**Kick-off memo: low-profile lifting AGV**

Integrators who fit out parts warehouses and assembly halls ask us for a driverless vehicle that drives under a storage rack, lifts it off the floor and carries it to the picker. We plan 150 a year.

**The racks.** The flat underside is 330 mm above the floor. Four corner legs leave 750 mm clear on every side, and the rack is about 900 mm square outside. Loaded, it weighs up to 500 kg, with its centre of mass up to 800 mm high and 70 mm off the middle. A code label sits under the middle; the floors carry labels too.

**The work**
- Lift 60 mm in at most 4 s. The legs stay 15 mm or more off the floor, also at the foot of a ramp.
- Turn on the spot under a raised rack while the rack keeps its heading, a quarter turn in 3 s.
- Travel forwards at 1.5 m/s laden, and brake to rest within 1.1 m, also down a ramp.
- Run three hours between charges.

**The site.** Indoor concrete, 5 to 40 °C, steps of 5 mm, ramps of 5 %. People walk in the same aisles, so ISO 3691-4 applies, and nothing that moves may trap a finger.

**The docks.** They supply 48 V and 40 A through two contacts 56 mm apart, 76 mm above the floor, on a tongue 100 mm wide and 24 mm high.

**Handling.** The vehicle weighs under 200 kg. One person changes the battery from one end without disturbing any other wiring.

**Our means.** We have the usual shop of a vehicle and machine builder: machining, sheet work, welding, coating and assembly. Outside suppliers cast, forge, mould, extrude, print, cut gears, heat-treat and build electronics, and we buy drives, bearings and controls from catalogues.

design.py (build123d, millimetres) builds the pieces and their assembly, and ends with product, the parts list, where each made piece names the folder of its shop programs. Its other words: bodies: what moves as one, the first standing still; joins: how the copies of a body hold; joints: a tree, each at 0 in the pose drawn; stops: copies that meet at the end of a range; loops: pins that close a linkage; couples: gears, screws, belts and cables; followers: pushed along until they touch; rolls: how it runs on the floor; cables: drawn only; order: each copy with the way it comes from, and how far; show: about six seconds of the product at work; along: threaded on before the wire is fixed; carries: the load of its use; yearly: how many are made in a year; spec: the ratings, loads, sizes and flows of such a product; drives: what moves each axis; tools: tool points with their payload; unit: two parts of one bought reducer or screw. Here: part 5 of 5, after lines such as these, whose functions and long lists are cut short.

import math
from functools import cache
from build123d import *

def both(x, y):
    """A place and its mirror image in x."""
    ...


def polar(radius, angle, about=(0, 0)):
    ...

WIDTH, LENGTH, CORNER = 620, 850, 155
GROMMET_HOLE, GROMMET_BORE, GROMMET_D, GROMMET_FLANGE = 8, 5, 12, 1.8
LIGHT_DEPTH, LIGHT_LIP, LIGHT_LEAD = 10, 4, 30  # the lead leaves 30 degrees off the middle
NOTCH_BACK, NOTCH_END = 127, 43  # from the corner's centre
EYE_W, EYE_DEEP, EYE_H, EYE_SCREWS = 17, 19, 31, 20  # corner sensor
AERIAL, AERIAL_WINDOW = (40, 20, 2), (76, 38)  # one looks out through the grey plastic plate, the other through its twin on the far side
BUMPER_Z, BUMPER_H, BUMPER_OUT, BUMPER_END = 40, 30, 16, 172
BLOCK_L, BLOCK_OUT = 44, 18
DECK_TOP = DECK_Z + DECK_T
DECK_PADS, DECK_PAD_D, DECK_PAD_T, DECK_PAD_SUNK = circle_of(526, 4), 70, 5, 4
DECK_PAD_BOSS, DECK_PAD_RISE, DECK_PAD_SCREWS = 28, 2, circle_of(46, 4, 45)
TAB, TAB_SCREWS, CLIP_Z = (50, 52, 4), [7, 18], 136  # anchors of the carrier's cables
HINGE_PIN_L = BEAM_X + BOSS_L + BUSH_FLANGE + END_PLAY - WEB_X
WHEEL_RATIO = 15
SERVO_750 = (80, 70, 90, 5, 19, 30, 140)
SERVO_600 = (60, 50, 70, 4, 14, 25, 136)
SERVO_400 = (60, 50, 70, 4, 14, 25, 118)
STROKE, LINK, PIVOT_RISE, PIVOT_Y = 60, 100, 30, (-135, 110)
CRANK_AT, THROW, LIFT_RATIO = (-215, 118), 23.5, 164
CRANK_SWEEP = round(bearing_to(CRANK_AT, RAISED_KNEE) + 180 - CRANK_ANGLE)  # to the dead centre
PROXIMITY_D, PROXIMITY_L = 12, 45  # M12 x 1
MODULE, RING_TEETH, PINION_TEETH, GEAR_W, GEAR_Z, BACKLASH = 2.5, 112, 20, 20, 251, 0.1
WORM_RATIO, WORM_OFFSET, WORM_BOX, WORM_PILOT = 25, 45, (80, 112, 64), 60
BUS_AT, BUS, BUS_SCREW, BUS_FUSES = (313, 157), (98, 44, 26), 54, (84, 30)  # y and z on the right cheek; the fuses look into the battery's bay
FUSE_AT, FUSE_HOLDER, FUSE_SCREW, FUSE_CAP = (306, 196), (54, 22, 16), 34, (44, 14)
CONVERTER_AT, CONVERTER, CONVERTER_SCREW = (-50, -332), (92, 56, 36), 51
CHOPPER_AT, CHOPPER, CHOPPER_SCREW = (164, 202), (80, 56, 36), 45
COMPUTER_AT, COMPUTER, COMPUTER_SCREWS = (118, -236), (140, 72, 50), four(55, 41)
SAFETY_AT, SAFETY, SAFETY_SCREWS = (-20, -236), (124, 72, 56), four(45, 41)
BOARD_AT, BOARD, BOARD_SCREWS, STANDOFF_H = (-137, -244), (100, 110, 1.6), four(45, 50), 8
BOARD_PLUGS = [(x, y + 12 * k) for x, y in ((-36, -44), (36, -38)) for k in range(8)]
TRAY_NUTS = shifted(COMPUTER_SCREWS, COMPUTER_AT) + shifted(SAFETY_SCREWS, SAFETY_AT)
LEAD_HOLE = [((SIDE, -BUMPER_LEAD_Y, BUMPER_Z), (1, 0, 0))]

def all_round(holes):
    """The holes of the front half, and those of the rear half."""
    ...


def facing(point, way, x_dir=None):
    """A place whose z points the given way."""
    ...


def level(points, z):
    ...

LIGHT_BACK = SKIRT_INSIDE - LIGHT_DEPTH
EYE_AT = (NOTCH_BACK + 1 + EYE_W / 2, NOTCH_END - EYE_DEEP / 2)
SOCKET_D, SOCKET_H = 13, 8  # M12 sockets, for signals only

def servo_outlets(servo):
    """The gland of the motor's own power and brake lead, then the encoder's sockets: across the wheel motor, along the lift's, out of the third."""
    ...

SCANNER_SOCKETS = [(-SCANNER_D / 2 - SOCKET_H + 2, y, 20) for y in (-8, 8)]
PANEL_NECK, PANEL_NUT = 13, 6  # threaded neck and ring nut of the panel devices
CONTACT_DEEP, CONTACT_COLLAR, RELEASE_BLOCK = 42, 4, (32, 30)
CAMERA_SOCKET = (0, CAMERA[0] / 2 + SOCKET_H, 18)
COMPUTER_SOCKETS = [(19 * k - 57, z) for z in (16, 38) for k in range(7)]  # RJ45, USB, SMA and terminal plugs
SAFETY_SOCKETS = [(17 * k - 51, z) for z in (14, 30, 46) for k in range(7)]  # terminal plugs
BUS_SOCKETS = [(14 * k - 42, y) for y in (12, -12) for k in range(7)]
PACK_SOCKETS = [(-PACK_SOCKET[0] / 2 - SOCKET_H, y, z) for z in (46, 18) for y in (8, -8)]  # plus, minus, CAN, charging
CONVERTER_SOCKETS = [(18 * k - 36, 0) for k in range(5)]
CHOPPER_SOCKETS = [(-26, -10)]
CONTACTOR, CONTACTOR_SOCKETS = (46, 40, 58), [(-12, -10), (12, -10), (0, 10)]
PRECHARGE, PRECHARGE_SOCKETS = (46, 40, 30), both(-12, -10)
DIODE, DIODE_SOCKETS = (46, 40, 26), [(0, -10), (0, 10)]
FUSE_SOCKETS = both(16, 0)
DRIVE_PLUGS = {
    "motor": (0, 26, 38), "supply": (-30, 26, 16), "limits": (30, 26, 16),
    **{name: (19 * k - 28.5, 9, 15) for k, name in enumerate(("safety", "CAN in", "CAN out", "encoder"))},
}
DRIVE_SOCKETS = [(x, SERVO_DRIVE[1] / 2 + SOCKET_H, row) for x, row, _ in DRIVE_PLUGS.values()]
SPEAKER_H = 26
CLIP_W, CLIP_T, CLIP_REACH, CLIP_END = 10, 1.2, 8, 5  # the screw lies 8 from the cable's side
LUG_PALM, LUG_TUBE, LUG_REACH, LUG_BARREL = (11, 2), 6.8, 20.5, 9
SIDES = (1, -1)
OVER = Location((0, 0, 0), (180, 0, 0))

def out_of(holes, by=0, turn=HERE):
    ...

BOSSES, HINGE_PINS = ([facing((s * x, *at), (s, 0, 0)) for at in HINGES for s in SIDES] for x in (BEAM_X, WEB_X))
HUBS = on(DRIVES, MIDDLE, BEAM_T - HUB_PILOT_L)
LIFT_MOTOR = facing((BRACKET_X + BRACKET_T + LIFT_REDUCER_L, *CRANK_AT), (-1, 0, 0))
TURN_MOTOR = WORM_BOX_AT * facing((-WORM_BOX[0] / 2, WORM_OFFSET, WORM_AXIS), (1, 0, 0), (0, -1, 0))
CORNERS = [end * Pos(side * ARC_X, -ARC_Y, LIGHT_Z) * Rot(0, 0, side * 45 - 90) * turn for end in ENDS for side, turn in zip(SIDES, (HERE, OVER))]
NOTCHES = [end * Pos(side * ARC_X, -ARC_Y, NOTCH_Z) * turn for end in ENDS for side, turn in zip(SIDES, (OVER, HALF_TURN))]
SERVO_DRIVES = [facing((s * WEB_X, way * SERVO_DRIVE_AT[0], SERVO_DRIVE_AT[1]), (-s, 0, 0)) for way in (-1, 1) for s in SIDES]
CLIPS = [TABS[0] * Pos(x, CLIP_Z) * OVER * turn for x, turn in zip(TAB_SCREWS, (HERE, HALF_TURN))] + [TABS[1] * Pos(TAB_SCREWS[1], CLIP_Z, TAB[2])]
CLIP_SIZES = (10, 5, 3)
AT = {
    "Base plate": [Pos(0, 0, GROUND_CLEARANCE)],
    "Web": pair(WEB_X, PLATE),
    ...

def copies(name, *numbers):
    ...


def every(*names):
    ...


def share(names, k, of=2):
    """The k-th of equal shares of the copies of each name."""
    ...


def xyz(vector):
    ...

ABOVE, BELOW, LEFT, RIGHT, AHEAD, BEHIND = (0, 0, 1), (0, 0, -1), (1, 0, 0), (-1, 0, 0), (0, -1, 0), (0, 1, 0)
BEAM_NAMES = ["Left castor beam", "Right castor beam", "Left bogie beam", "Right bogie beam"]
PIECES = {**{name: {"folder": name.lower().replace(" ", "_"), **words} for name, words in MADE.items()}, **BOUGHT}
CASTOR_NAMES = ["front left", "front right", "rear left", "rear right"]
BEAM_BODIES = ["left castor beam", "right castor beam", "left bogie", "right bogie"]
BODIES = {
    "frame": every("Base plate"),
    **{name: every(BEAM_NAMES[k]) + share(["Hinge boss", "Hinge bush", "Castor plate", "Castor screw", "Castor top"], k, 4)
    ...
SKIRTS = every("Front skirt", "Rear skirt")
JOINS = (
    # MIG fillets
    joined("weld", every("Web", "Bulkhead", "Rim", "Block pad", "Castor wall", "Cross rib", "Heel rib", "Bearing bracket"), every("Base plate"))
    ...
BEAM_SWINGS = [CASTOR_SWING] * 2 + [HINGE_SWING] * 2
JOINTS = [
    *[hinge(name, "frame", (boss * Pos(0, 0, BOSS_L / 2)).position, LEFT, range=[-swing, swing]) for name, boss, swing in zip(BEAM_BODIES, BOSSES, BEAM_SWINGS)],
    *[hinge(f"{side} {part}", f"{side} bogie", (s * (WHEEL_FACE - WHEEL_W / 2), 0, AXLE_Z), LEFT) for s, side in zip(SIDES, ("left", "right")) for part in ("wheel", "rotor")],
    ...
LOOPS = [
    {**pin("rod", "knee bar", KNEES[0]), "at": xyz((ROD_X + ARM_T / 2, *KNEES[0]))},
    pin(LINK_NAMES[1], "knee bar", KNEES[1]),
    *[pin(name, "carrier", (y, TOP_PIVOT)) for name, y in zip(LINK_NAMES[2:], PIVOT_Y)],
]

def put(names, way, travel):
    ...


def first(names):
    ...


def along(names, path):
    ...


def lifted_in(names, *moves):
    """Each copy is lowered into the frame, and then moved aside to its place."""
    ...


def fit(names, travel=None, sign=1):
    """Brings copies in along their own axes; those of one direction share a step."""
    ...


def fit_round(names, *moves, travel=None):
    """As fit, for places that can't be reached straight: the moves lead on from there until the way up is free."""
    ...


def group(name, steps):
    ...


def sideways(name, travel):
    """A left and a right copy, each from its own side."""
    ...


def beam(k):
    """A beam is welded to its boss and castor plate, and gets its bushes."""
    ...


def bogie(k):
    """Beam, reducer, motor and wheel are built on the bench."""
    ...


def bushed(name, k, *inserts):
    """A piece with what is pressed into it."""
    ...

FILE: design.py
def link(k):
    """A rocker with its keys; the arms are pressed on once the knee shaft is through them."""
    return group(f"rocker {k + 1}", first([every("Lower rocker", "Upper rocker")[k]]) + fit(share(["Key"], k, 4), 10))


def end_cover(k):
    def part(*names):
        return share(names, k)

    inward, side = (0, 1 - 2 * k, 0), (1 - 2 * k, 0, 0)
    steps = first([SKIRTS[k]]) + put(part("Stop pocket"), (-side[0], 0, 0), 30) + put(part("Stop plate"), (-side[0], 0, 0), 30)
    steps += put(part("Ledge"), ABOVE, 10) + put(part("Neck"), ABOVE, 10) + ([] if k else put(every("Nose stud"), inward, 20))
    for n in (2 * k, 2 * k + 1):
        out, back = CORNERS[n].x_axis.direction, NOTCHES[n].x_axis.direction
        steps += group(f"light {n + 1}", first(copies("Light housing", n + 1)) + put(copies("Light strip", n + 1), out, 30))
        steps += put([f"@light {n + 1}"], -out, 40) + put(copies("Diffuser", n + 1), out, 10)
        steps += group(f"eye {n + 1}", first(copies("Sensor pocket", n + 1)) + put(copies("Corner sensor", n + 1), NOTCHES[n].y_axis.direction, 25) + fit(copies("Sensor screw", 2 * n + 1, 2 * n + 2)))
        steps += put([f"@eye {n + 1}"], -back, 40)
    steps += fit(part("Stop body"), 20) + put(part("Stop head"), side, 10) + fit(part("Stop nut"), 15) + fit(part("Stop contacts"), 10, -1) + put(part("Scanner trim"), ABOVE, 10)
    steps += fit(part("Rating plate"), 10) + fit(part("Rivet"), 10) + fit(part("Aerial"), 10)
    if k:
        steps += fit(every("Hatch nut"), 10) + fit(every("Isolator", "Charge socket", "Start button", "Release switch", "Service socket"), 20)
        steps += fit(every("Isolator nut", "Charge nut", "Start nut", "Release nut", "Service nut"), 15) + fit(every("Isolator contacts", "Release contacts"), 10, -1)
    else:
        steps += group("nose", first(every("Nose")) + fit(every("Charging pad"), 50) + fit(every("Pad bolt"), 60) + fit(every("Pad sleeve", "Pad washer", "Cable lug", "Pad nut"), 15)
                       + fit(every("Depth camera", "Docking sensor"), 40) + fit(copies("Sensor screw")[8:]))
        steps += put(["@nose"], inward, 20) + fit(every("Nose washer", "Nose nut"), 15) + put(every("Window"), AHEAD, 10)
    return group(("front cover", "rear cover")[k], steps)


def linkage():
    """It is built on a fixture, which holds links and blocks in their lowered places until both sets of blocks are screwed down."""
    steps = [step for k in range(8) for step in bushed("Lift arm", k, "Arm bush") + bushed("Pivot block", k, "Block bush", "Block dowel")]
    steps += [step for k in range(4) for step in link(k)] + bushed("Connecting rod", 0, "Rod bush", "Rod bearing")
    steps += first(every("Knee shaft")) + put(["@connecting rod 1"], RIGHT, 110) + sideways("Tie rod", 70) + fit(every("Clamp screw"))
    for k in (2, 3, 0, 1):
        steps += put([f"@lift arm {2 * k + 1}"], LEFT, 90) + put([f"@rocker {k + 1}"], RIGHT, 90) + put([f"@lift arm {2 * k + 2}"], RIGHT, 90)
        steps += put([f"@pivot block {2 * k + 1}"], LEFT, 30) + put([f"@pivot block {2 * k + 2}"], RIGHT, 30)
    return group("linkage", steps)


ORDER = (
    first(every("Base plate")) + put(every("Cross rib", "Heel rib", "Block pad"), ABOVE, 10) + put(every("Castor wall"), ABOVE, 50) + put(every("Bearing bracket"), ABOVE, 120)
    + put(every("Bulkhead"), ABOVE, 10) + put(every("Web"), ABOVE, 170) + put(every("Shelf", "Tray rest"), ABOVE, 20) + put(copies("Rim", 1), AHEAD, 320) + put(copies("Rim", 2), BEHIND, 320)
    + lifted_in(every("Cable tab"), [[0, 30, 0]], [[0, -30, 0]])
    + put(copies("Edge guard", 1, 2), LEFT, 15) + put(copies("Edge guard", 3, 4), RIGHT, 15) + fit(every("Bulkhead guard"), 15)
    + [step for copy, at in zip(every("Hinge pin"), HINGE_PINS) for step in along([copy], [xyz(at.z_axis.direction * -(HINGE_PIN_L + 2)), [0, 0, 40], xyz(at.z_axis.direction * -40), [0, 0, 160]])]
    + fit_round(every("Hinge screw"), travel=45) + fit(every("Hinge shim", "Thrust washer"), 55)
    + [step for k in range(2) for step in group(f"castor beam {k + 1}", beam(k)) + bogie(k)]
    + [step for name in ("castor beam", "bogie") for step in put([f"@{name} 1"], LEFT, 220) + put([f"@{name} 2"], RIGHT, 220)] + fit(every("Keeper"), 10) + fit(every("Keeper screw"))
    + fit(every("Power clip", "Encoder clip", "Sensor clip"), 12) + fit_round(copies("Clip screw", 1, 2), [0, 20, 0], travel=24) + fit_round(copies("Clip screw", 3))
    + put(every("Castor top", "Castor fork", "Castor wheels"), BELOW, 100) + fit(every("Castor screw"))
    + [step for copy, at in zip(every("Servo drive"), SERVO_DRIVES) for step in along([copy], [xyz(at.z_axis.direction * 2), [0, 0, 160]])]
    + [step for k, at in enumerate(SERVO_DRIVES) for step in fit_round(share(["Servo drive screw"], k, 4), [0, 0, 20], [0, math.copysign(64, at.position.Y), 0], travel=45)]
    + group("cameras", first(every("Floor camera")) + put(every("Camera mast"), ABOVE, 60) + put(every("Rack camera"), ABOVE, 10) + fit(every("Camera screw")))
    + put(["@cameras"], ABOVE, 200) + fit(copies("Foot screw")[:4])
    + group("lift gearmotor", first(every("Lift reducer", "Lift flange", "Lift input")) + put(every("Lift bracket"), RIGHT, 20) + fit(every("Lift reducer screw"))
            + put(every("Lift motor", "Lift rotor"), LEFT, 30) + fit(share(["Motor screw"], 0)))
    + along(["@lift gearmotor"], [[0, 0, 20], [-26, 0, 0], [0, 0, 200]]) + fit(every("Bracket foot screw", "Bracket toe screw"))
    + put(every("Speaker", "Charge diode", "Converter", "Battery socket") + copies("Contactor", 2), ABOVE, 200)
    + lifted_in(copies("Contactor", 1) + every("Precharge relay", "Brake chopper"), [[0, 0, 2], [0, -7, 0]], *[[[0, 0, 60], [side * 22, 0, 0]] for side in SIDES])
    + fit(every("Unit screw"), 200) + lifted_in(copies("Foot screw", 7, 8), *[[[0, 0, 70], [15, 0, 0]]] * 2) + fit(copies("Foot screw", 5, 6) + copies("Foot screw")[8:], 200)
    + group("crank", first(every("Crank")) + fit(every("Crank dowel"), 15) + fit(every("Crank target")))
    + along(["@crank"], [[-14, 0, 0], [0, 0, 200]]) + fit(every("Crank screw"), 80)
    + linkage() + along(["@linkage"], [[0, 0, 9], [0, 3, 0], [0, 0, 240]]) + fit(every("Lower block screw")) + fit(every("Crank pin"), 60)
    + along(every("Outer crank"), [[-41, 0, 0], [0, 0, 200]]) + fit(every("Bridge screw"), 80)
    + bushed("Bearing housing", 0, "Crank bearing") + along(["@bearing housing 1"], [[-19.5, 0, 0], [0, 0, 40], [0, -20, 0], [0, 0, 160]])
    + fit_round(every("Housing washer"), [0, -20, 0], travel=5) + fit_round(every("Housing screw"), [0, -20, 0])
    + fit(copies("Proximity switch", 1, 2), 30, -1) + fit(copies("Switch nut", 1, 2), 25)
    + put(every("Cable duct"), ABOVE, 30) + fit(every("Duct screw"), 45) + put(every("Duct lid"), ABOVE, 10)
    + fit(every("Guide bearing"), 60) + fit(every("Guide bearing screw")) + fit(every("Buffer"), 25)
    + group("carrier", first(every("Carrier")) + put(every("Guide shaft"), BELOW, 20) + fit(every("Guide washer"), 10) + fit(every("Guide screw"))
            + put(every("Worm box", "Worm output", "Worm input"), BELOW, 40) + fit(every("Worm box screw")) + put(every("Turn motor", "Turn rotor"), RIGHT, 30) + fit(share(["Motor screw"], 1))
            + fit(every("Pinion", "Pinion washer"), 20) + fit(every("Pinion screw")) + fit(["Proximity switch-3", "Switch nut-3"], 50)
            + put(copies("Carrier apron", 1), AHEAD, 220) + put(copies("Carrier apron", 2), BEHIND, 220) + fit(every("Apron screw")))
    + put(["@carrier"], ABOVE, 200) + fit(every("Upper block screw"))
    + put(every("Slewing inner ring", "Slewing outer ring"), ABOVE, 30) + fit(every("Ring screw")) + fit(every("Camera funnel"), 80) + fit(every("Funnel screw"))
    + fit(every("Camera pane"), 70) + fit(every("Pinion hood"), 30) + fit(every("Hood screw"))
    + group("left cheek", first(every("Battery cheek")) + fit(["Cheek nut-1"], 10))
    + group("right cheek", first(every("Fuse cheek")) + fit(["Cheek nut-2"], 10) + fit(every("Distribution block", "Fuse holder"), 10) + fit(every("Fuse screw")))
    + put(["@left cheek", "@right cheek"], ABOVE, 250) + fit(every("Cheek screw"))
    + [step for k in range(2) for step in group(f"scanner {k + 1}", first(share(["Scanner bracket"], k)) + fit(share(["Scanner dowel"], k), 15, -1) + fit(share(["Scanner shim"], k), 5)
                                                + put(share(["Scanner"], k), ABOVE, 10) + fit(share(["Scanner screw"], k)))]
    + put(["@scanner 1", "@scanner 2"], ABOVE, 20) + fit(every("Bracket screw")) + put(every("Panel post"), ABOVE, 20) + fit(every("Post screw"))
    + end_cover(0) + end_cover(1) + put(["@front cover"], ABOVE, 260) + put(["@rear cover"], ABOVE, 260)
    # The charging leads are connected through the neck; the tray goes in after them
    + group("tray", first(every("Electronics tray")) + fit(every("Tray nut"), 10) + fit(every("Standoff"), 10, -1) + put(every("Computer", "Safety controller", "Body board"), ABOVE, 10)
            + fit(copies("Tray screw")[:len(TRAY_NUTS)] + every("Board screw")))
    + put(["@tray"], ABOVE, 100) + fit(copies("Tray screw")[len(TRAY_NUTS):])
    + fit(every("Grommet"), 10) + put(copies("Bumper", 1), AHEAD, 270) + put(copies("Bumper", 2), BEHIND, 270) + fit(every("Bumper screw"), 25) + fit(every("Bumper block"), 10) + fit(every("Block screw"), 30)
    + [step for k, name in enumerate(("Front lid", "Rear lid")) for step in group(name.lower(), first(every(name)) + fit(share(["Lid nut"], k), 10))]
    + put(["@front lid", "@rear lid"], ABOVE, 60) + sideways("Side panel", 100) + fit(every("Cover screw"))
    + group("deck", first(every("Deck")) + put(every("Deck liner"), BELOW, 10) + fit(every("Deck pad"), 10) + fit(every("Pad screw", "Home target")))
    + put(["@deck"], ABOVE, 20) + fit(every("Deck screw"))
    # Four screws open the hatch, and two more free the battery
    + put(every("Battery"), BEHIND, 220) + fit(every("Battery screw")) + fit(every("Hatch"), 10) + fit(every("Hatch screw"))
)

# Sockets, each looking along its lead


def mouths(name, points, way, number=1):
    return [AT[name][number - 1] * facing(p, way) for p in points]


def on_top(name, points, size, number=1):
    return mouths(name, level(points, size[2] + SOCKET_H), ABOVE, number)


def rear_of(name, point=(0, 0, 0)):
    return [at * facing(point, BELOW) for at in AT[name]]


def in_front(name, points, size):
    return mouths(name, [(x, -size[1] / 2, z) for x, z in points], AHEAD)


PACK = mouths("Battery socket", PACK_SOCKETS, RIGHT)
MAIN_FUSE = on_top("Fuse holder", FUSE_SOCKETS, FUSE_HOLDER)
MAIN_SWITCH = mouths("Isolator contacts", [(-14, y, -CONTACT_DEEP + 2) for y in (-10, 10)], BELOW)
KEY_SWITCH = rear_of("Release contacts", (RELEASE_BLOCK[0] / 2 - 6, RELEASE_BLOCK[1] / 4, -CONTACT_DEEP + 2))[0]
BARS = on_top("Distribution block", BUS_SOCKETS, BUS)
K1, K2 = (on_top("Contactor", CONTACTOR_SOCKETS, CONTACTOR, n) for n in (1, 2))
K3 = on_top("Precharge relay", PRECHARGE_SOCKETS, PRECHARGE)
ANODE, CATHODE = on_top("Charge diode", DIODE_SOCKETS, DIODE)
DUMP = on_top("Brake chopper", CHOPPER_SOCKETS, CHOPPER)[0]
RAIL_24 = on_top("Converter", CONVERTER_SOCKETS, CONVERTER)
LIFT_AMP, RIGHT_AMP, LEFT_AMP, TURN_AMP = (dict(zip(DRIVE_PLUGS, mouths("Servo drive", DRIVE_SOCKETS, BEHIND, n))) for n in (1, 2, 3, 4))
LIMITS = [LIFT_AMP["limits"] * Pos(x, 0) for x in (-3, 3)]
LEFT_M, RIGHT_M = ([hub * at for at in servo_outlets(SERVO_750)] for hub in HUBS)
LIFT_M, TURN_M = ([motor * at for at in servo_outlets(servo)] for motor, servo in ((LIFT_MOTOR, SERVO_600), (TURN_MOTOR, SERVO_400)))
PC = in_front("Computer", COMPUTER_SOCKETS, COMPUTER)
SAFE = in_front("Safety controller", SAFETY_SOCKETS, SAFETY)
IO = mouths("Body board", level(BOARD_PLUGS, BOARD[2]), ABOVE)
FRONT_SCAN, REAR_SCAN = (mouths("Scanner", SCANNER_SOCKETS, RIGHT, n) for n in (1, 2))
CODE_CAMERAS = [mouths(name, [CAMERA_SOCKET], BEHIND)[0] for name in ("Rack camera", "Floor camera")]
LIGHTS = [at * facing((*polar(LIGHT_BACK + 2.5, LIGHT_LEAD), 0), RIGHT) for at in CORNERS]
EYES = [at * facing((EYE_AT[0], NOTCH_END - EYE_DEEP, 0), AHEAD) for at in NOTCHES]
EDGES = out_of(all_round(LEAD_HOLE), GROMMET_FLANGE + 0.2, OVER)
MUSHROOMS = rear_of("Stop contacts", (13, 5, -CONTACT_DEEP + 2))
SONARS, DEPTH, PROXIMITY = rear_of("Docking sensor"), rear_of("Depth camera"), rear_of("Proximity switch", (0, 0, -PROXIMITY_L))
LUGS = [at * facing((LUG_REACH, 0, LUG_TUBE / 2), LEFT) for at in AT["Cable lug"]]
BUTTON, INLET = (rear_of(name, (0, 0, -PANEL_NECK))[0] for name in ("Start button", "Charge socket"))
SERVICE_PORT = mouths("Service socket", level(both(3.5, 0), -PANEL_NECK), BELOW)
AERIALS = [at * Pos(0, 0, AERIAL[2]) for at in AT["Aerial"]]
HORN = mouths("Speaker", [(0, 0, SPEAKER_H)], ABOVE)[0]
LOOP_ENDS = [Pos((clip * Pos(-CLIP_REACH - d / 2, 0, d / 2 + CLIP_T)).position - Vector(0, 0, CLIP_W)) for clip, d in zip(CLIPS, CLIP_SIZES)]
LOOP_Z = CLIP_Z - CLIP_W / 2 - STROKE / 2  # centre of each loop's bow: it rises by half the stroke, to the mouth of its clip
RED, DARK, GREY, ORANGE, YELLOW = (f"{colour} plastic" for colour in ("red", "black", "grey", "orange", "yellow"))


def slack_loop(outlet, clip):
    """A U that hangs from an outlet on the carrier, and rises into a clip on the frame. Its bow keeps its radius as it rolls up with the lift."""
    down, up = (Vector(at.position.X, at.position.Y, LOOP_Z) for at in (outlet, clip))
    across = up - down
    bottom = down + (across + Vector(BELOW) * across.length) / 2
    stations = [("carrier", outlet.position, BELOW), ("frame", down, BELOW), ("frame", bottom, across.normalized()), ("frame", up, ABOVE)]
    return [[body, xyz(point), xyz(way)] for body, point, way in stations]


def cable(d, finish, start, end, *corners, hangs_from=None, rides_on="frame"):
    """A lead from socket to socket, bent round its corners at three diameters.

    It may hang from the carrier in a slack loop, or ride on a bogie as far as its first bend and lie free from there to the next."""
    points = [start.position, *map(Vector, corners), end.position]
    for k, socket in ((1, start), (-2, end)):
        way = socket.z_axis.direction
        points[k] = socket.position + way * way.dot(points[k] - socket.position)
    ways = [(b - a).normalized() for a, b in zip(points, points[1:])]
    stations = [(points[0], ways[0])]
    for corner, before, after in zip(points[1:], ways, ways[1:]):
        reach = (3 * d + 0.5) * math.tan(math.radians(before.get_angle(after)) / 2)
        stations += [(corner - before * reach, before), (corner + after * reach, after)]
    stations.append((points[-1], ways[-1]))
    through = [[rides_on if k < 3 else "frame", xyz(point), xyz(way)] for k, (point, way) in enumerate(stations) if not k or (point - stations[k - 1][0]).dot(way) > 0.5]
    loop = slack_loop(hangs_from, start) if hangs_from else []
    return {"d": d, "finish": finish, "through": loop + through}


# Rails
#   48 V, 60 A on 10 mm2: battery, main fuse, isolator, live bar.
#   48 V switched: from the live bar through contactor K1, to fused outlets for the four drives and the brake chopper. The drives limit what they
#   draw to 22 A a wheel, 16 A for the lift and 11 A for the deck, and the lift works only at a standstill: 60 A at most with the converter.
#   So a wheel has its peak torque (60 A in the phases, for 2 s) up to a third of full speed.
#   Precharge: before K1 closes, the body board has relay K3 fill the drives' capacitors through 22 ohm for 0.5 s (2.4 A at most).
#   Charging, 40 A: pads, blocking diode, contactor K2, fuse, live bar. The diode keeps the pads dead even if K2 sticks.
#   A flat pack is woken and charged by hand at 15 A through the socket at the rear, which leads straight to its charging port.
#   24 V, 10 A: converter on the live bar, with self-resetting electronic fuses to computer, safety controller and body board.
#   3.3 V, 0.5 A: step-down module on the body board.
# Drivers and inputs
#   Each motor: its own servo drive. The orange lead (4 mm2 for the wheels, 2.5 mm2 for the others) carries its three phases and the pair of its
#   24 V brake; a grey cable brings its encoder to the same drive. The wheels' safety encoders go to the safety controller, which watches
#   speed and direction by them and picks the scanners' fields.
#   A yellow cable from the safety controller gives each drive 24 V for logic and brake, the call to stop, and two channels of safe torque off.
#   Scanners: the drives ramp down into the battery, then torque goes off and the brakes hold; K1 stays shut, and the robot goes on by itself.
#   Stop buttons and bumpers, on two channels: the same ramp, 1.2 m/s2 forward and 0.8 backward, then torque off, brakes, and K1 and K2 open; the start button resets.
#   The safety controller holds the coils of K1 and K2 and reads their mirror contacts. The chopper takes what the battery can't: 1.5 kJ a stop.
#   Brake release: the key at the rear springs back, and is only an input of the safety controller. While it is held, and torque is off, the controller
#   has the wheels' drives open their brakes, so that the robot can be pushed. Letting go, a stop button, a bumper or more than 0.3 m/s on the safety
#   encoders sets them again; no wire leads to a brake past the controller. With a dead pack, 24 V from the service socket feeds its second supply input.
#   Lift: the switches for down and up go to the limit inputs of the lift's drive, which stops there by itself within 6 degrees of the crank.
#   Lights and the coil of K3: low-side transistors of the body board, specified at a gate voltage of 2.5 V. Corner, docking and home sensors: seven of its nine inputs.
#   Cameras, scanner data, aerials, speaker and service socket: the computer. CAN runs from it to the board, the drives and the battery. There is no fan.
# Every fuse looks into the battery's bay, behind the hatch. Beside the carrier's apron the leads lie in closed trunking, or 8 and more from its sweep.
# They end in keyed plugs or terminals, and are tied to the frame or into a bundle every 150; each runs straight where its plug is. Loose plugs, sleeves and ties aren't drawn
CABLES = [
    cable(12, ORANGE, LEFT_M[0], LEFT_AMP["motor"], (193, 28, 151), (204, 128, 160), rides_on="left bogie"),  # left wheel motor and brake
    cable(12, ORANGE, RIGHT_M[0], RIGHT_AMP["motor"], (-193, -28, 151), (-204, -128, 160), rides_on="right bogie"),  # right wheel motor and brake
    cable(10, ORANGE, LIFT_M[0], LIFT_AMP["motor"], (204, -205, 159), (204, -128, 159)),  # lift motor and brake
    cable(10, ORANGE, LOOP_ENDS[0], TURN_AMP["motor"], (-138, 134, 172), (-204, 128, 172), hangs_from=TURN_M[0]),  # turn motor and brake
    cable(5, GREY, LEFT_M[1], LEFT_AMP["encoder"], (169, 50, 151), (221, 100, 138), rides_on="left bogie"),  # left encoder
    cable(5, GREY, RIGHT_M[1], RIGHT_AMP["encoder"], (-169, -50, 151), (-221, -100, 138), rides_on="right bogie"),  # right encoder
    cable(6, RED, MAIN_FUSE[0], MAIN_SWITCH[1], (-154, 290, 196), (-168, 304, 196), (-168, 322, 178), (-152, 338, 178)),  # main fuse to isolator
    cable(6, RED, MAIN_SWITCH[0], BARS[3], (-152, 364, 198), (-174, 342, 198), (-174, 314, 170)),  # isolator to the live bar
    cable(5, GREY, LIFT_M[1], LIFT_AMP["encoder"], (220, -226, 158), (220, -156, 158)),  # lift encoder
    cable(5, GREY, LOOP_ENDS[1], TURN_AMP["encoder"], (-136, 168, 162), (-182, 168, 162), (-194, 156, 162), (-220, 156, 162), hangs_from=TURN_M[1]),  # turn encoder
    cable(6, RED, PACK[0], MAIN_FUSE[1], (-66, 215, 79), (-92, 217, 70), (-124, 217, 70), (-124, 254, 70), (-124, 254, 172), (-124, 278, 196), (-172, 278, 196), (-172, 322, 196)),  # battery plus
    cable(6, DARK, PACK[1], BARS[13], (-60, 199, 79), (-88, 215, 61), (-142, 215, 61), (-142, 230, 114), (-174, 230, 146), (-174, 270, 146)),  # battery minus
    cable(6, RED, BARS[12], K1[0], (-180, 286, 146), (-180, 232, 146), (-166, 218, 146), (-166, 188, 116)),  # live bar to the main contactor
    cable(6, RED, K1[1], BARS[6], (-166, 212, 128), (-186, 212, 148), (-186, 270, 148), (-164, 270, 170)),  # main contactor to the switched bar
    cable(9, DARK, BARS[5], RIGHT_AMP["supply"], (-170, 286, 170), (-206, 286, 206), (-206, -158, 206)),  # supply of the right drive
    cable(9, DARK, BARS[4], LEFT_AMP["supply"], (-188, 298, 170), (-188, 264, 136), (-166, 242, 136), (-116, 242, 136), (-116, 242, 38), (84, 242, 38), (84, 158, 38), (144, 158, 38), (144, 158, 160), (204, 158, 160)),  # supply of the left drive
    cable(8, DARK, BARS[2], TURN_AMP["supply"], (-172, 326, 170), (-204, 294, 170), (-204, 268, 196), (-204, 114, 196), (-204, 114, 158), (-204, 98, 142)),  # supply of the turn drive
    cable(8, DARK, BARS[1], LIFT_AMP["supply"], (-168, 342, 170), (-224, 286, 170), (-224, 58, 170), (-224, 58, 92), (96, 58, 92), (96, 58, 174), (96, 10, 174), (204, -98, 174)),  # supply of the lift drive
    cable(8, DARK, BARS[11], DUMP, (-224, 298, 146), (-224, 172, 146), (-224, 172, 38), (60, 172, 38), (60, 216, 82), (94, 216, 116), (118, 192, 116), (138, 192, 96)),  # brake chopper
    cable(7, DARK, INLET, PACK[3], (-140, 396, 120), (-118, 374, 120), (-118, 342, 120), (-118, 272, 50), (-78, 232, 50), (-78, 198, 50)),  # charging by hand
    cable(6, RED, K2[0], BARS[10], (22, -342, 126), (22, -296, 126), (-36, -296, 184), (-110, -222, 184), (-194, -222, 184), (-214, -222, 204), (-214, 260, 204), (-214, 260, 162), (-214, 314, 162), (-180, 314, 162), (-164, 314, 146)),  # charge contactor to its fuse on the live bar
    cable(6, DARK, LUGS[0], BARS[0], (-28, -374, 122), (-28, -298, 122), (-28, -298, 174), (-202, -298, 174), (-202, -170, 174), (-202, -170, 214), (-202, 276, 214), (-202, 320, 170), (-168, 354, 170)),  # charging pad, minus
    cable(6, RED, LUGS[1], ANODE, (28, -374, 122), (84, -374, 122), (84, -342, 90)),  # charging pad, plus
    cable(6, RED, CATHODE, K2[1], (84, -322, 84), (96, -322, 96), (96, -322, 126), (76, -342, 126), (46, -342, 126)),  # diode to the charge contactor
    cable(5, DARK, BARS[9], RAIL_24[0], (-182, 326, 146), (-206, 326, 170), (-206, 278, 218), (-206, -206, 218), (-206, -230, 194), (-168, -230, 194), (-86, -312, 194), (-86, -312, 110), (-86, -332, 90)),  # supply of the converter
    cable(4, DARK, BARS[8], K3[0], (-208, 342, 146), (-208, 274, 214), (-208, -144, 214), (-208, -224, 134), (-168, -224, 94)),  # precharge, from the live to the switched bar
    cable(3, GREY, PROXIMITY[0], LIMITS[0], (-12, -328, 106), (-12, -328, 82), (-12, -297, 82), (137, -297, 82), (137, -168, 82), (190, -168, 136), (204, -154, 136)),  # lift down
    cable(3, GREY, PROXIMITY[1], LIMITS[1], (-12, -326, 130), (-12, -326, 174), (-12, -300, 174), (228, -300, 174), (228, -300, 138), (228, -162, 138), (204, -162, 138)),  # lift up
    cable(5, YELLOW, LEFT_M[2], SAFE[6], (147, 48, 151), (120, 112, 151), (120, 112, 192), (120, 146, 192), (164, 146, 192), (188, 146, 168), (214, 146, 194), (214, -210, 194), (194, -230, 194), (194, -298, 194), (68, -298, 194), (56, -298, 206), (32, -298, 206), rides_on="left bogie"),  # left safety encoder
    cable(5, YELLOW, RIGHT_M[2], SAFE[1], (-147, -48, 151), (-120, -112, 151), (-134, -132, 151), (-134, -154, 151), (-120, -186, 184), (-54, -252, 184), (-54, -270, 166), (-54, -308, 166), (-54, -308, 206), rides_on="right bogie"),  # right safety encoder
    cable(5, YELLOW, SAFE[5], LEFT_AMP["safety"], (14, -302, 206), (14, -318, 190), (32, -318, 172), (46, -304, 172), (226, -304, 172), (226, -286, 154), (226, -114, 154), (226, -94, 174), (204, -94, 196), (204, 156, 196), (204, 156, 152), (220, 156, 136)),  # logic supply, brake release, stop and torque off, left drive
    cable(5, YELLOW, SAFE[0], RIGHT_AMP["safety"], (-72, -312, 206), (-72, -312, 168), (-90, -294, 168), (-200, -294, 168), (-200, -200, 168), (-200, -176, 144), (-220, -156, 144)),  # the same, right drive

    cable(5, YELLOW, SAFE[17], LIFT_AMP["safety"], (-20, -294, 238), (8, -294, 210), (8, -312, 192), (38, -312, 162), (54, -296, 162), (68, -296, 176), (220, -296, 176), (220, -100, 176)),  # the same, lift drive
    cable(5, YELLOW, SAFE[14], TURN_AMP["safety"], (-72, -302, 238), (-114, -302, 196), (-192, -302, 196), (-238, -256, 196), (-216, -234, 196), (-216, 132, 196), (-192, 132, 172), (-192, 100, 172), (-220, 100, 144)),  # the same, turn drive
    cable(4, GREY, PC[6], LIFT_AMP["CAN in"], (176, -292, 206), (204, -292, 206), (204, -118, 206), (204, -118, 168), (220, -118, 152)),  # CAN to the drives
    cable(4, GREY, LIFT_AMP["CAN out"], RIGHT_AMP["CAN in"], (220, -138, 148), (196, -162, 148), (196, -198, 184), (66, -198, 184), (6, -258, 184), (-66, -258, 184), (-130, -194, 184), (-196, -194, 184), (-196, -176, 166), (-220, -176, 142), (-220, -138, 142)),  # CAN
    cable(4, GREY, RIGHT_AMP["CAN out"], TURN_AMP["CAN in"], (-220, -118, 168), (-204, -118, 184), (-204, -102, 200), (-204, 90, 200), (-224, 90, 180), (-224, 118, 180), (-202, 118, 158), (-220, 118, 140)),  # CAN
    cable(4, GREY, TURN_AMP["CAN out"], LEFT_AMP["CAN in"], (-220, 138, 132), (-220, 128, 142), (-202, 110, 142), (-226, 86, 142), (-226, 86, 86), (-226, 56, 86), (188, 56, 86), (188, 116, 146), (210, 138, 146), (220, 138, 136)),  # CAN
    cable(4, GREY, LEFT_AMP["CAN out"], PACK[2], (220, 118, 146), (220, 170, 146), (220, 170, 36), (92, 170, 36), (92, 250, 36), (-48, 250, 36), (-62, 250, 50), (-62, 214, 50)),  # CAN to the battery
    cable(4, YELLOW, SAFE[12], MUSHROOMS[0], (14, -292, 222), (38, -292, 222), (58, -292, 202), (204, -292, 202), (204, -230, 202)),  # front stop button
    cable(4, YELLOW, SAFE[7], MUSHROOMS[1], (-72, -292, 222), (-180, -292, 222), (-180, -252, 222), (-180, -240, 210), (-202, -218, 210), (-202, -204, 224), (-202, 284, 224), (-224, 284, 202), (-224, 230, 202)),  # rear stop button
    cable(4, YELLOW, SAFE[8], FRONT_SCAN[0], (-54, -308, 222), (-86, -308, 222), (-122, -308, 186), (-166, -308, 186), (-166, -336, 186)),  # front scanner, supply and safety outputs
    cable(4, YELLOW, SAFE[20], REAR_SCAN[1], (32, -284, 238), (32, -308, 214), (32, -288, 194), (172, -288, 194), (180, -288, 202), (200, -288, 202), (200, -218, 202), (214, -204, 202), (214, 312, 202), (190, 312, 202), (166, 336, 202), (166, 352, 186)),  # rear scanner, supply and safety outputs
    cable(4, YELLOW, SAFE[4], EDGES[0], (-4, -308, 206), (-4, -308, 170), (38, -308, 170), (38, -280, 142), (118, -280, 62), (118, -280, 40), (164, -234, 40), (214, -234, 40), (230, -250, 40), (284, -250, 40), (284, -186, 40)),  # front bumper
    cable(4, YELLOW, SAFE[15], EDGES[1], (-54, -296, 238), (-68, -296, 224), (-184, -296, 224), (-184, -220, 224), (-212, -220, 224), (-212, 270, 224), (-212, 270, 198), (-284, 270, 126), (-284, 270, 40), (-284, 186, 40)),  # rear bumper
    cable(4, YELLOW, SAFE[11], BUTTON, (-4, -284, 222), (18, -306, 222), (18, -306, 192), (194, -306, 192), (208, -306, 206), (208, 298, 206), (140, 366, 206), (140, 380, 192)),  # start button
    cable(4, YELLOW, SAFE[13], KEY_SWITCH, (32, -292, 222), (56, -292, 198), (184, -292, 198), (194, -282, 198), (194, -270, 210), (204, -260, 210), (204, 308, 210), (148, 364, 210), (148, 364, 146)),  # key switch of the brake release
    cable(4, DARK, SERVICE_PORT[1], SAFE[19], (136, 392, 116), (160, 392, 140), (160, 376, 156), (242, 376, 156), (242, 258, 156), (242, 258, 206), (212, 258, 206), (212, -310, 206), (198, -310, 192), (40, -310, 192), (40, -310, 238), (14, -284, 238)),  # 24 V from outside, to the second supply input
    cable(4, YELLOW, SAFE[10], K1[2], (-20, -292, 222), (-20, -292, 194), (-66, -292, 194), (-90, -316, 194), (-170, -236, 194), (-190, -236, 194), (-212, -236, 216), (-212, 266, 216), (-212, 266, 178), (-186, 240, 178), (-186, 200, 138)),  # coil and mirror contact of the main contactor
    cable(4, YELLOW, SAFE[2], K2[2], (-36, -312, 206), (34, -312, 136), (34, -322, 126)),  # coil and mirror contact of the charge contactor
    cable(4, DARK, RAIL_24[4], SAFE[9], (-14, -332, 196), (-14, -306, 222), (-36, -284, 222)),  # 24 V to the safety controller
    cable(4, GREY, PC[7], SAFE[18], (60, -298, 230), (28, -298, 230), (20, -298, 238), (-4, -298, 238)),  # speeds and fields
    cable(4, DARK, RAIL_24[3], PC[1], (-32, -332, 96), (-16, -316, 96), (48, -316, 160), (48, -316, 206), (80, -284, 206)),  # 24 V to the computer
    cable(4, DARK, RAIL_24[1], IO[0], (-68, -332, 114), (-172, -332, 218), (-172, -288, 218)),  # 24 V to the body board
    cable(4, GREY, PC[0], IO[8], (60, -292, 206), (40, -292, 226), (30, -282, 226), (-100, -282, 226)),  # CAN to the body board
    cable(4, GREY, PC[8], FRONT_SCAN[1], (80, -302, 230), (36, -302, 230), (36, -302, 194), (-70, -302, 194), (-120, -352, 194), (-166, -352, 194), (-174, -352, 186)),  # front scanner, Ethernet
    cable(4, GREY, PC[13], REAR_SCAN[0], (176, -292, 230), (204, -292, 230), (204, -276, 214), (204, 308, 214), (166, 308, 214), (166, 336, 186)),  # rear scanner, Ethernet
    cable(4, GREY, PC[2], DEPTH[0], (100, -314, 206), (36, -314, 142), (36, -370, 142), (0, -370, 142)),  # depth camera
    cable(4, GREY, PC[5], CODE_CAMERAS[0], (156, -296, 206), (204, -296, 206), (204, -270, 180), (204, -150, 180), (120, -150, 180), (120, -54, 170), (120, -54, 92), (32, -54, 92), (32, -28, 118), (32, 16, 118), (32, 56, 158), (0, 56, 158)),  # rack camera
    cable(4, GREY, PC[3], CODE_CAMERAS[1], (118, -314, 206), (118, -314, 146), (118, -280, 146), (118, -280, 84), (118, -168, 84), (136, -150, 84), (136, -132, 66), (136, -54, 66), (28, -54, 66), (28, -54, 102), (28, 38, 102), (28, 56, 120), (0, 56, 120)),  # floor camera
    cable(4, GREY, PC[12], SERVICE_PORT[0], (156, -294, 230), (176, -294, 210), (212, -294, 210), (212, 262, 210), (226, 262, 196), (226, 262, 154), (226, 372, 154), (162, 372, 154), (162, 390, 136), (142, 390, 116)),  # service socket
    cable(3, DARK, PC[9], AERIALS[0], (100, -286, 230), (88, -286, 218), (88, -286, 198), (-84, -286, 198), (-84, -306, 198), (-84, -306, 170), (-226, -306, 170), (-226, -234, 170), (-268, -234, 128), (-296, -206, 128)),  # front right aerial
    cable(3, DARK, PC[11], AERIALS[1], (136, -286, 230), (152, -286, 214), (200, -286, 214), (200, 170, 214), (200, 170, 188), (224, 170, 188), (224, 206, 152), (294, 206, 152), (294, 206, 128)),  # rear left aerial
    cable(3, DARK, PC[4], HORN, (136, -314, 206), (106, -314, 206), (42, -314, 142), (42, -294, 142), (-16, -294, 84), (-92, -294, 84), (-92, -236, 84)),  # speaker
    cable(3, DARK, IO[1], K3[1], (-172, -276, 214), (-196, -276, 214), (-196, -276, 180), (-196, -200, 180), (-196, -200, 86), (-168, -200, 86)),  # coil of the precharge relay
    cable(3, DARK, IO[2], LIGHTS[0], (-172, -264, 218), (-192, -264, 218), (-192, -300, 182), (208, -300, 182), (218, -290, 182), (278, -290, 122)),  # front left light
    cable(3, DARK, IO[3], LIGHTS[1], (-172, -252, 214), (-204, -252, 214), (-204, -266, 200), (-251, -266, 151), (-251, -294, 151), (-282, -294, 122)),  # front right light
    cable(3, DARK, IO[4], LIGHTS[2], (-172, -240, 216), (-216, -240, 216), (-216, 258, 216), (-240, 258, 192), (-240, 258, 164), (-240, 294, 164), (-282, 294, 122)),  # rear right light
    cable(3, DARK, IO[5], LIGHTS[3], (-172, -228, 214), (-172, -206, 214), (-194, -206, 214), (-194, -206, 184), (-124, -206, 184), (-108, -206, 168), (-92, -206, 184), (-14, -206, 184), (-2, -194, 184), (180, -194, 184), (210, -164, 184), (210, -152, 196), (210, 266, 196), (284, 266, 122), (284, 296, 122)),  # rear left light
    cable(3, GREY, IO[6], EYES[1], (-172, -216, 214), (-196, -240, 214), (-216, -240, 194), (-216, -266, 194), (-292, -266, 118), (-292, -266, 82)),  # front right sensor
    cable(3, GREY, IO[7], EYES[2], (-172, -204, 220), (-188, -220, 220), (-216, -220, 220), (-216, 266, 220), (-216, 266, 194), (-292, 266, 118), (-292, 266, 82)),  # rear right sensor
    cable(3, GREY, IO[9], SONARS[0], (-100, -270, 214), (-120, -290, 214), (-120, -380, 124), (-96, -380, 100), (-96, -380, 70)),  # right docking sensor
    cable(3, GREY, IO[10], SONARS[1], (-100, -258, 214), (-50, -308, 214), (-50, -308, 174), (-20, -308, 174), (-6, -294, 174), (12, -294, 174), (96, -294, 90), (96, -380, 90), (96, -380, 70)),  # left docking sensor
    cable(3, GREY, IO[11], EYES[0], (-100, -246, 214), (-84, -262, 214), (-84, -276, 200), (200, -276, 200), (200, -276, 164), (236, -276, 164), (292, -276, 108), (292, -276, 82)),  # front left sensor
    cable(3, GREY, IO[12], EYES[3], (-100, -234, 218), (-100, -198, 218), (-86, -198, 204), (194, -198, 204), (194, -220, 204), (194, -220, 224), (216, -220, 224), (216, 248, 224), (216, 268, 204), (292, 268, 128), (292, 268, 82)),  # rear left sensor
    cable(3, GREY, LOOP_ENDS[2], IO[15], (-156, -144, 180), (-194, -182, 180), (-194, -182, 198), (-194, -198, 214), (-100, -198, 214), hangs_from=PROXIMITY[2]),  # deck at home
]

PAYLOAD = 500
TURN_RATIO = RING_TEETH / PINION_TEETH

product = {
    "name": "Low-profile lifting AGV",
    "yearly": 150,
    "pieces": PIECES,
    "bodies": BODIES,
    "joins": JOINS,
    "joints": JOINTS,
    "loops": LOOPS,
    "stops": [
        *[{"joint": name, "at": way * BEAM_SWINGS[k], "between": [f"Castor plate-{k + 1}", f"Web-{k % 2 + 1}"]} for k, name in enumerate(BEAM_BODIES) for way in (-1, 1)],
        {"joint": "lift", "at": 0, "between": ["Carrier-1", "Buffer-1"]},
    ],
    # The robot's weight keeps each slipper on its pad
    "followers": [{"joint": BEAM_BODIES[k], "between": [f"{BEAM_NAMES[k]}-1", f"Wear pad-{k + 1}"], "toward": -1} for k in range(2)],
    "couples": [
        {"follows": "left rotor", "drive": "left wheel", "ratio": -WHEEL_RATIO, "between": ["Hub sun-1", "Hub drum-1"], "unit": True},
        {"follows": "right rotor", "drive": "right wheel", "ratio": -WHEEL_RATIO, "between": ["Hub sun-2", "Hub drum-2"], "unit": True},
        {"follows": "lift rotor", "drive": "crank", "ratio": LIFT_RATIO, "between": ["Lift input-1", "Lift flange-1"], "unit": True},
        {"follows": "pinion", "drive": "deck turn", "ratio": -TURN_RATIO, "between": ["Pinion-1", "Slewing outer ring-1"]},
        {"follows": "turn rotor", "drive": "pinion", "ratio": WORM_RATIO, "between": ["Worm input-1", "Worm output-1"], "unit": True},
    ],
    "drives": [
        {"joint": "left wheel", "by": ["Wheel motor-1", "Wheel rotor-1"], "rated": 32, "peak": 96, "speed": 1200, "brake": True},
        {"joint": "right wheel", "by": ["Wheel motor-2", "Wheel rotor-2"], "rated": 32, "peak": 96, "speed": 1200, "brake": True},
        {"joint": "crank", "by": ["Lift motor-1", "Lift rotor-1"], "rated": 245, "peak": 490, "speed": 110, "brake": True},
        {"joint": "deck turn", "by": ["Turn motor-1", "Turn rotor-1"], "rated": 120, "peak": 300, "speed": 128, "brake": True},
    ],
    "tools": [{"on": "Deck-1", "at": [0, 0, DECK_TOP], "payload_kg": PAYLOAD}],
    "rolls": {"along": list(AHEAD), "wheels": [["left wheel", "Tyre-1"], ["right wheel", "Tyre-2"]] + [[f"{name} castor", f"Castor wheels-{k + 1}"] for k, name in enumerate(CASTOR_NAMES)]},
    "carries": [{"on": ["Deck-1"], "newtons": round(9.81 * PAYLOAD)}],
    "cables": CABLES,
    "order": ORDER,
    "show": [
        {"move": {"roll": 500}, "seconds": 1.2},
        {"move": {"crank": CRANK_SWEEP}, "seconds": 1.7},
        {"move": {"deck turn": 180}, "seconds": 1.6},
        {"move": {"roll": 0}, "seconds": 1.2},
        {"move": {"crank": 0}, "seconds": 1.7},
    ],
    "spec": {
        "size": [WIDTH + 2 * BLOCK_OUT, LENGTH + 2 * BUMPER_OUT, DECK_TOP + DECK_PAD_T + DECK_PAD_RISE - DECK_PAD_SUNK],
        "grams": 150000,
        "volts": 48,
        "work": [{"drive": "crank", "by": "motor", "out": "lift", "travel": STROKE, "newtons": round(9.81 * PAYLOAD), "rated": 245000}],
    },
}
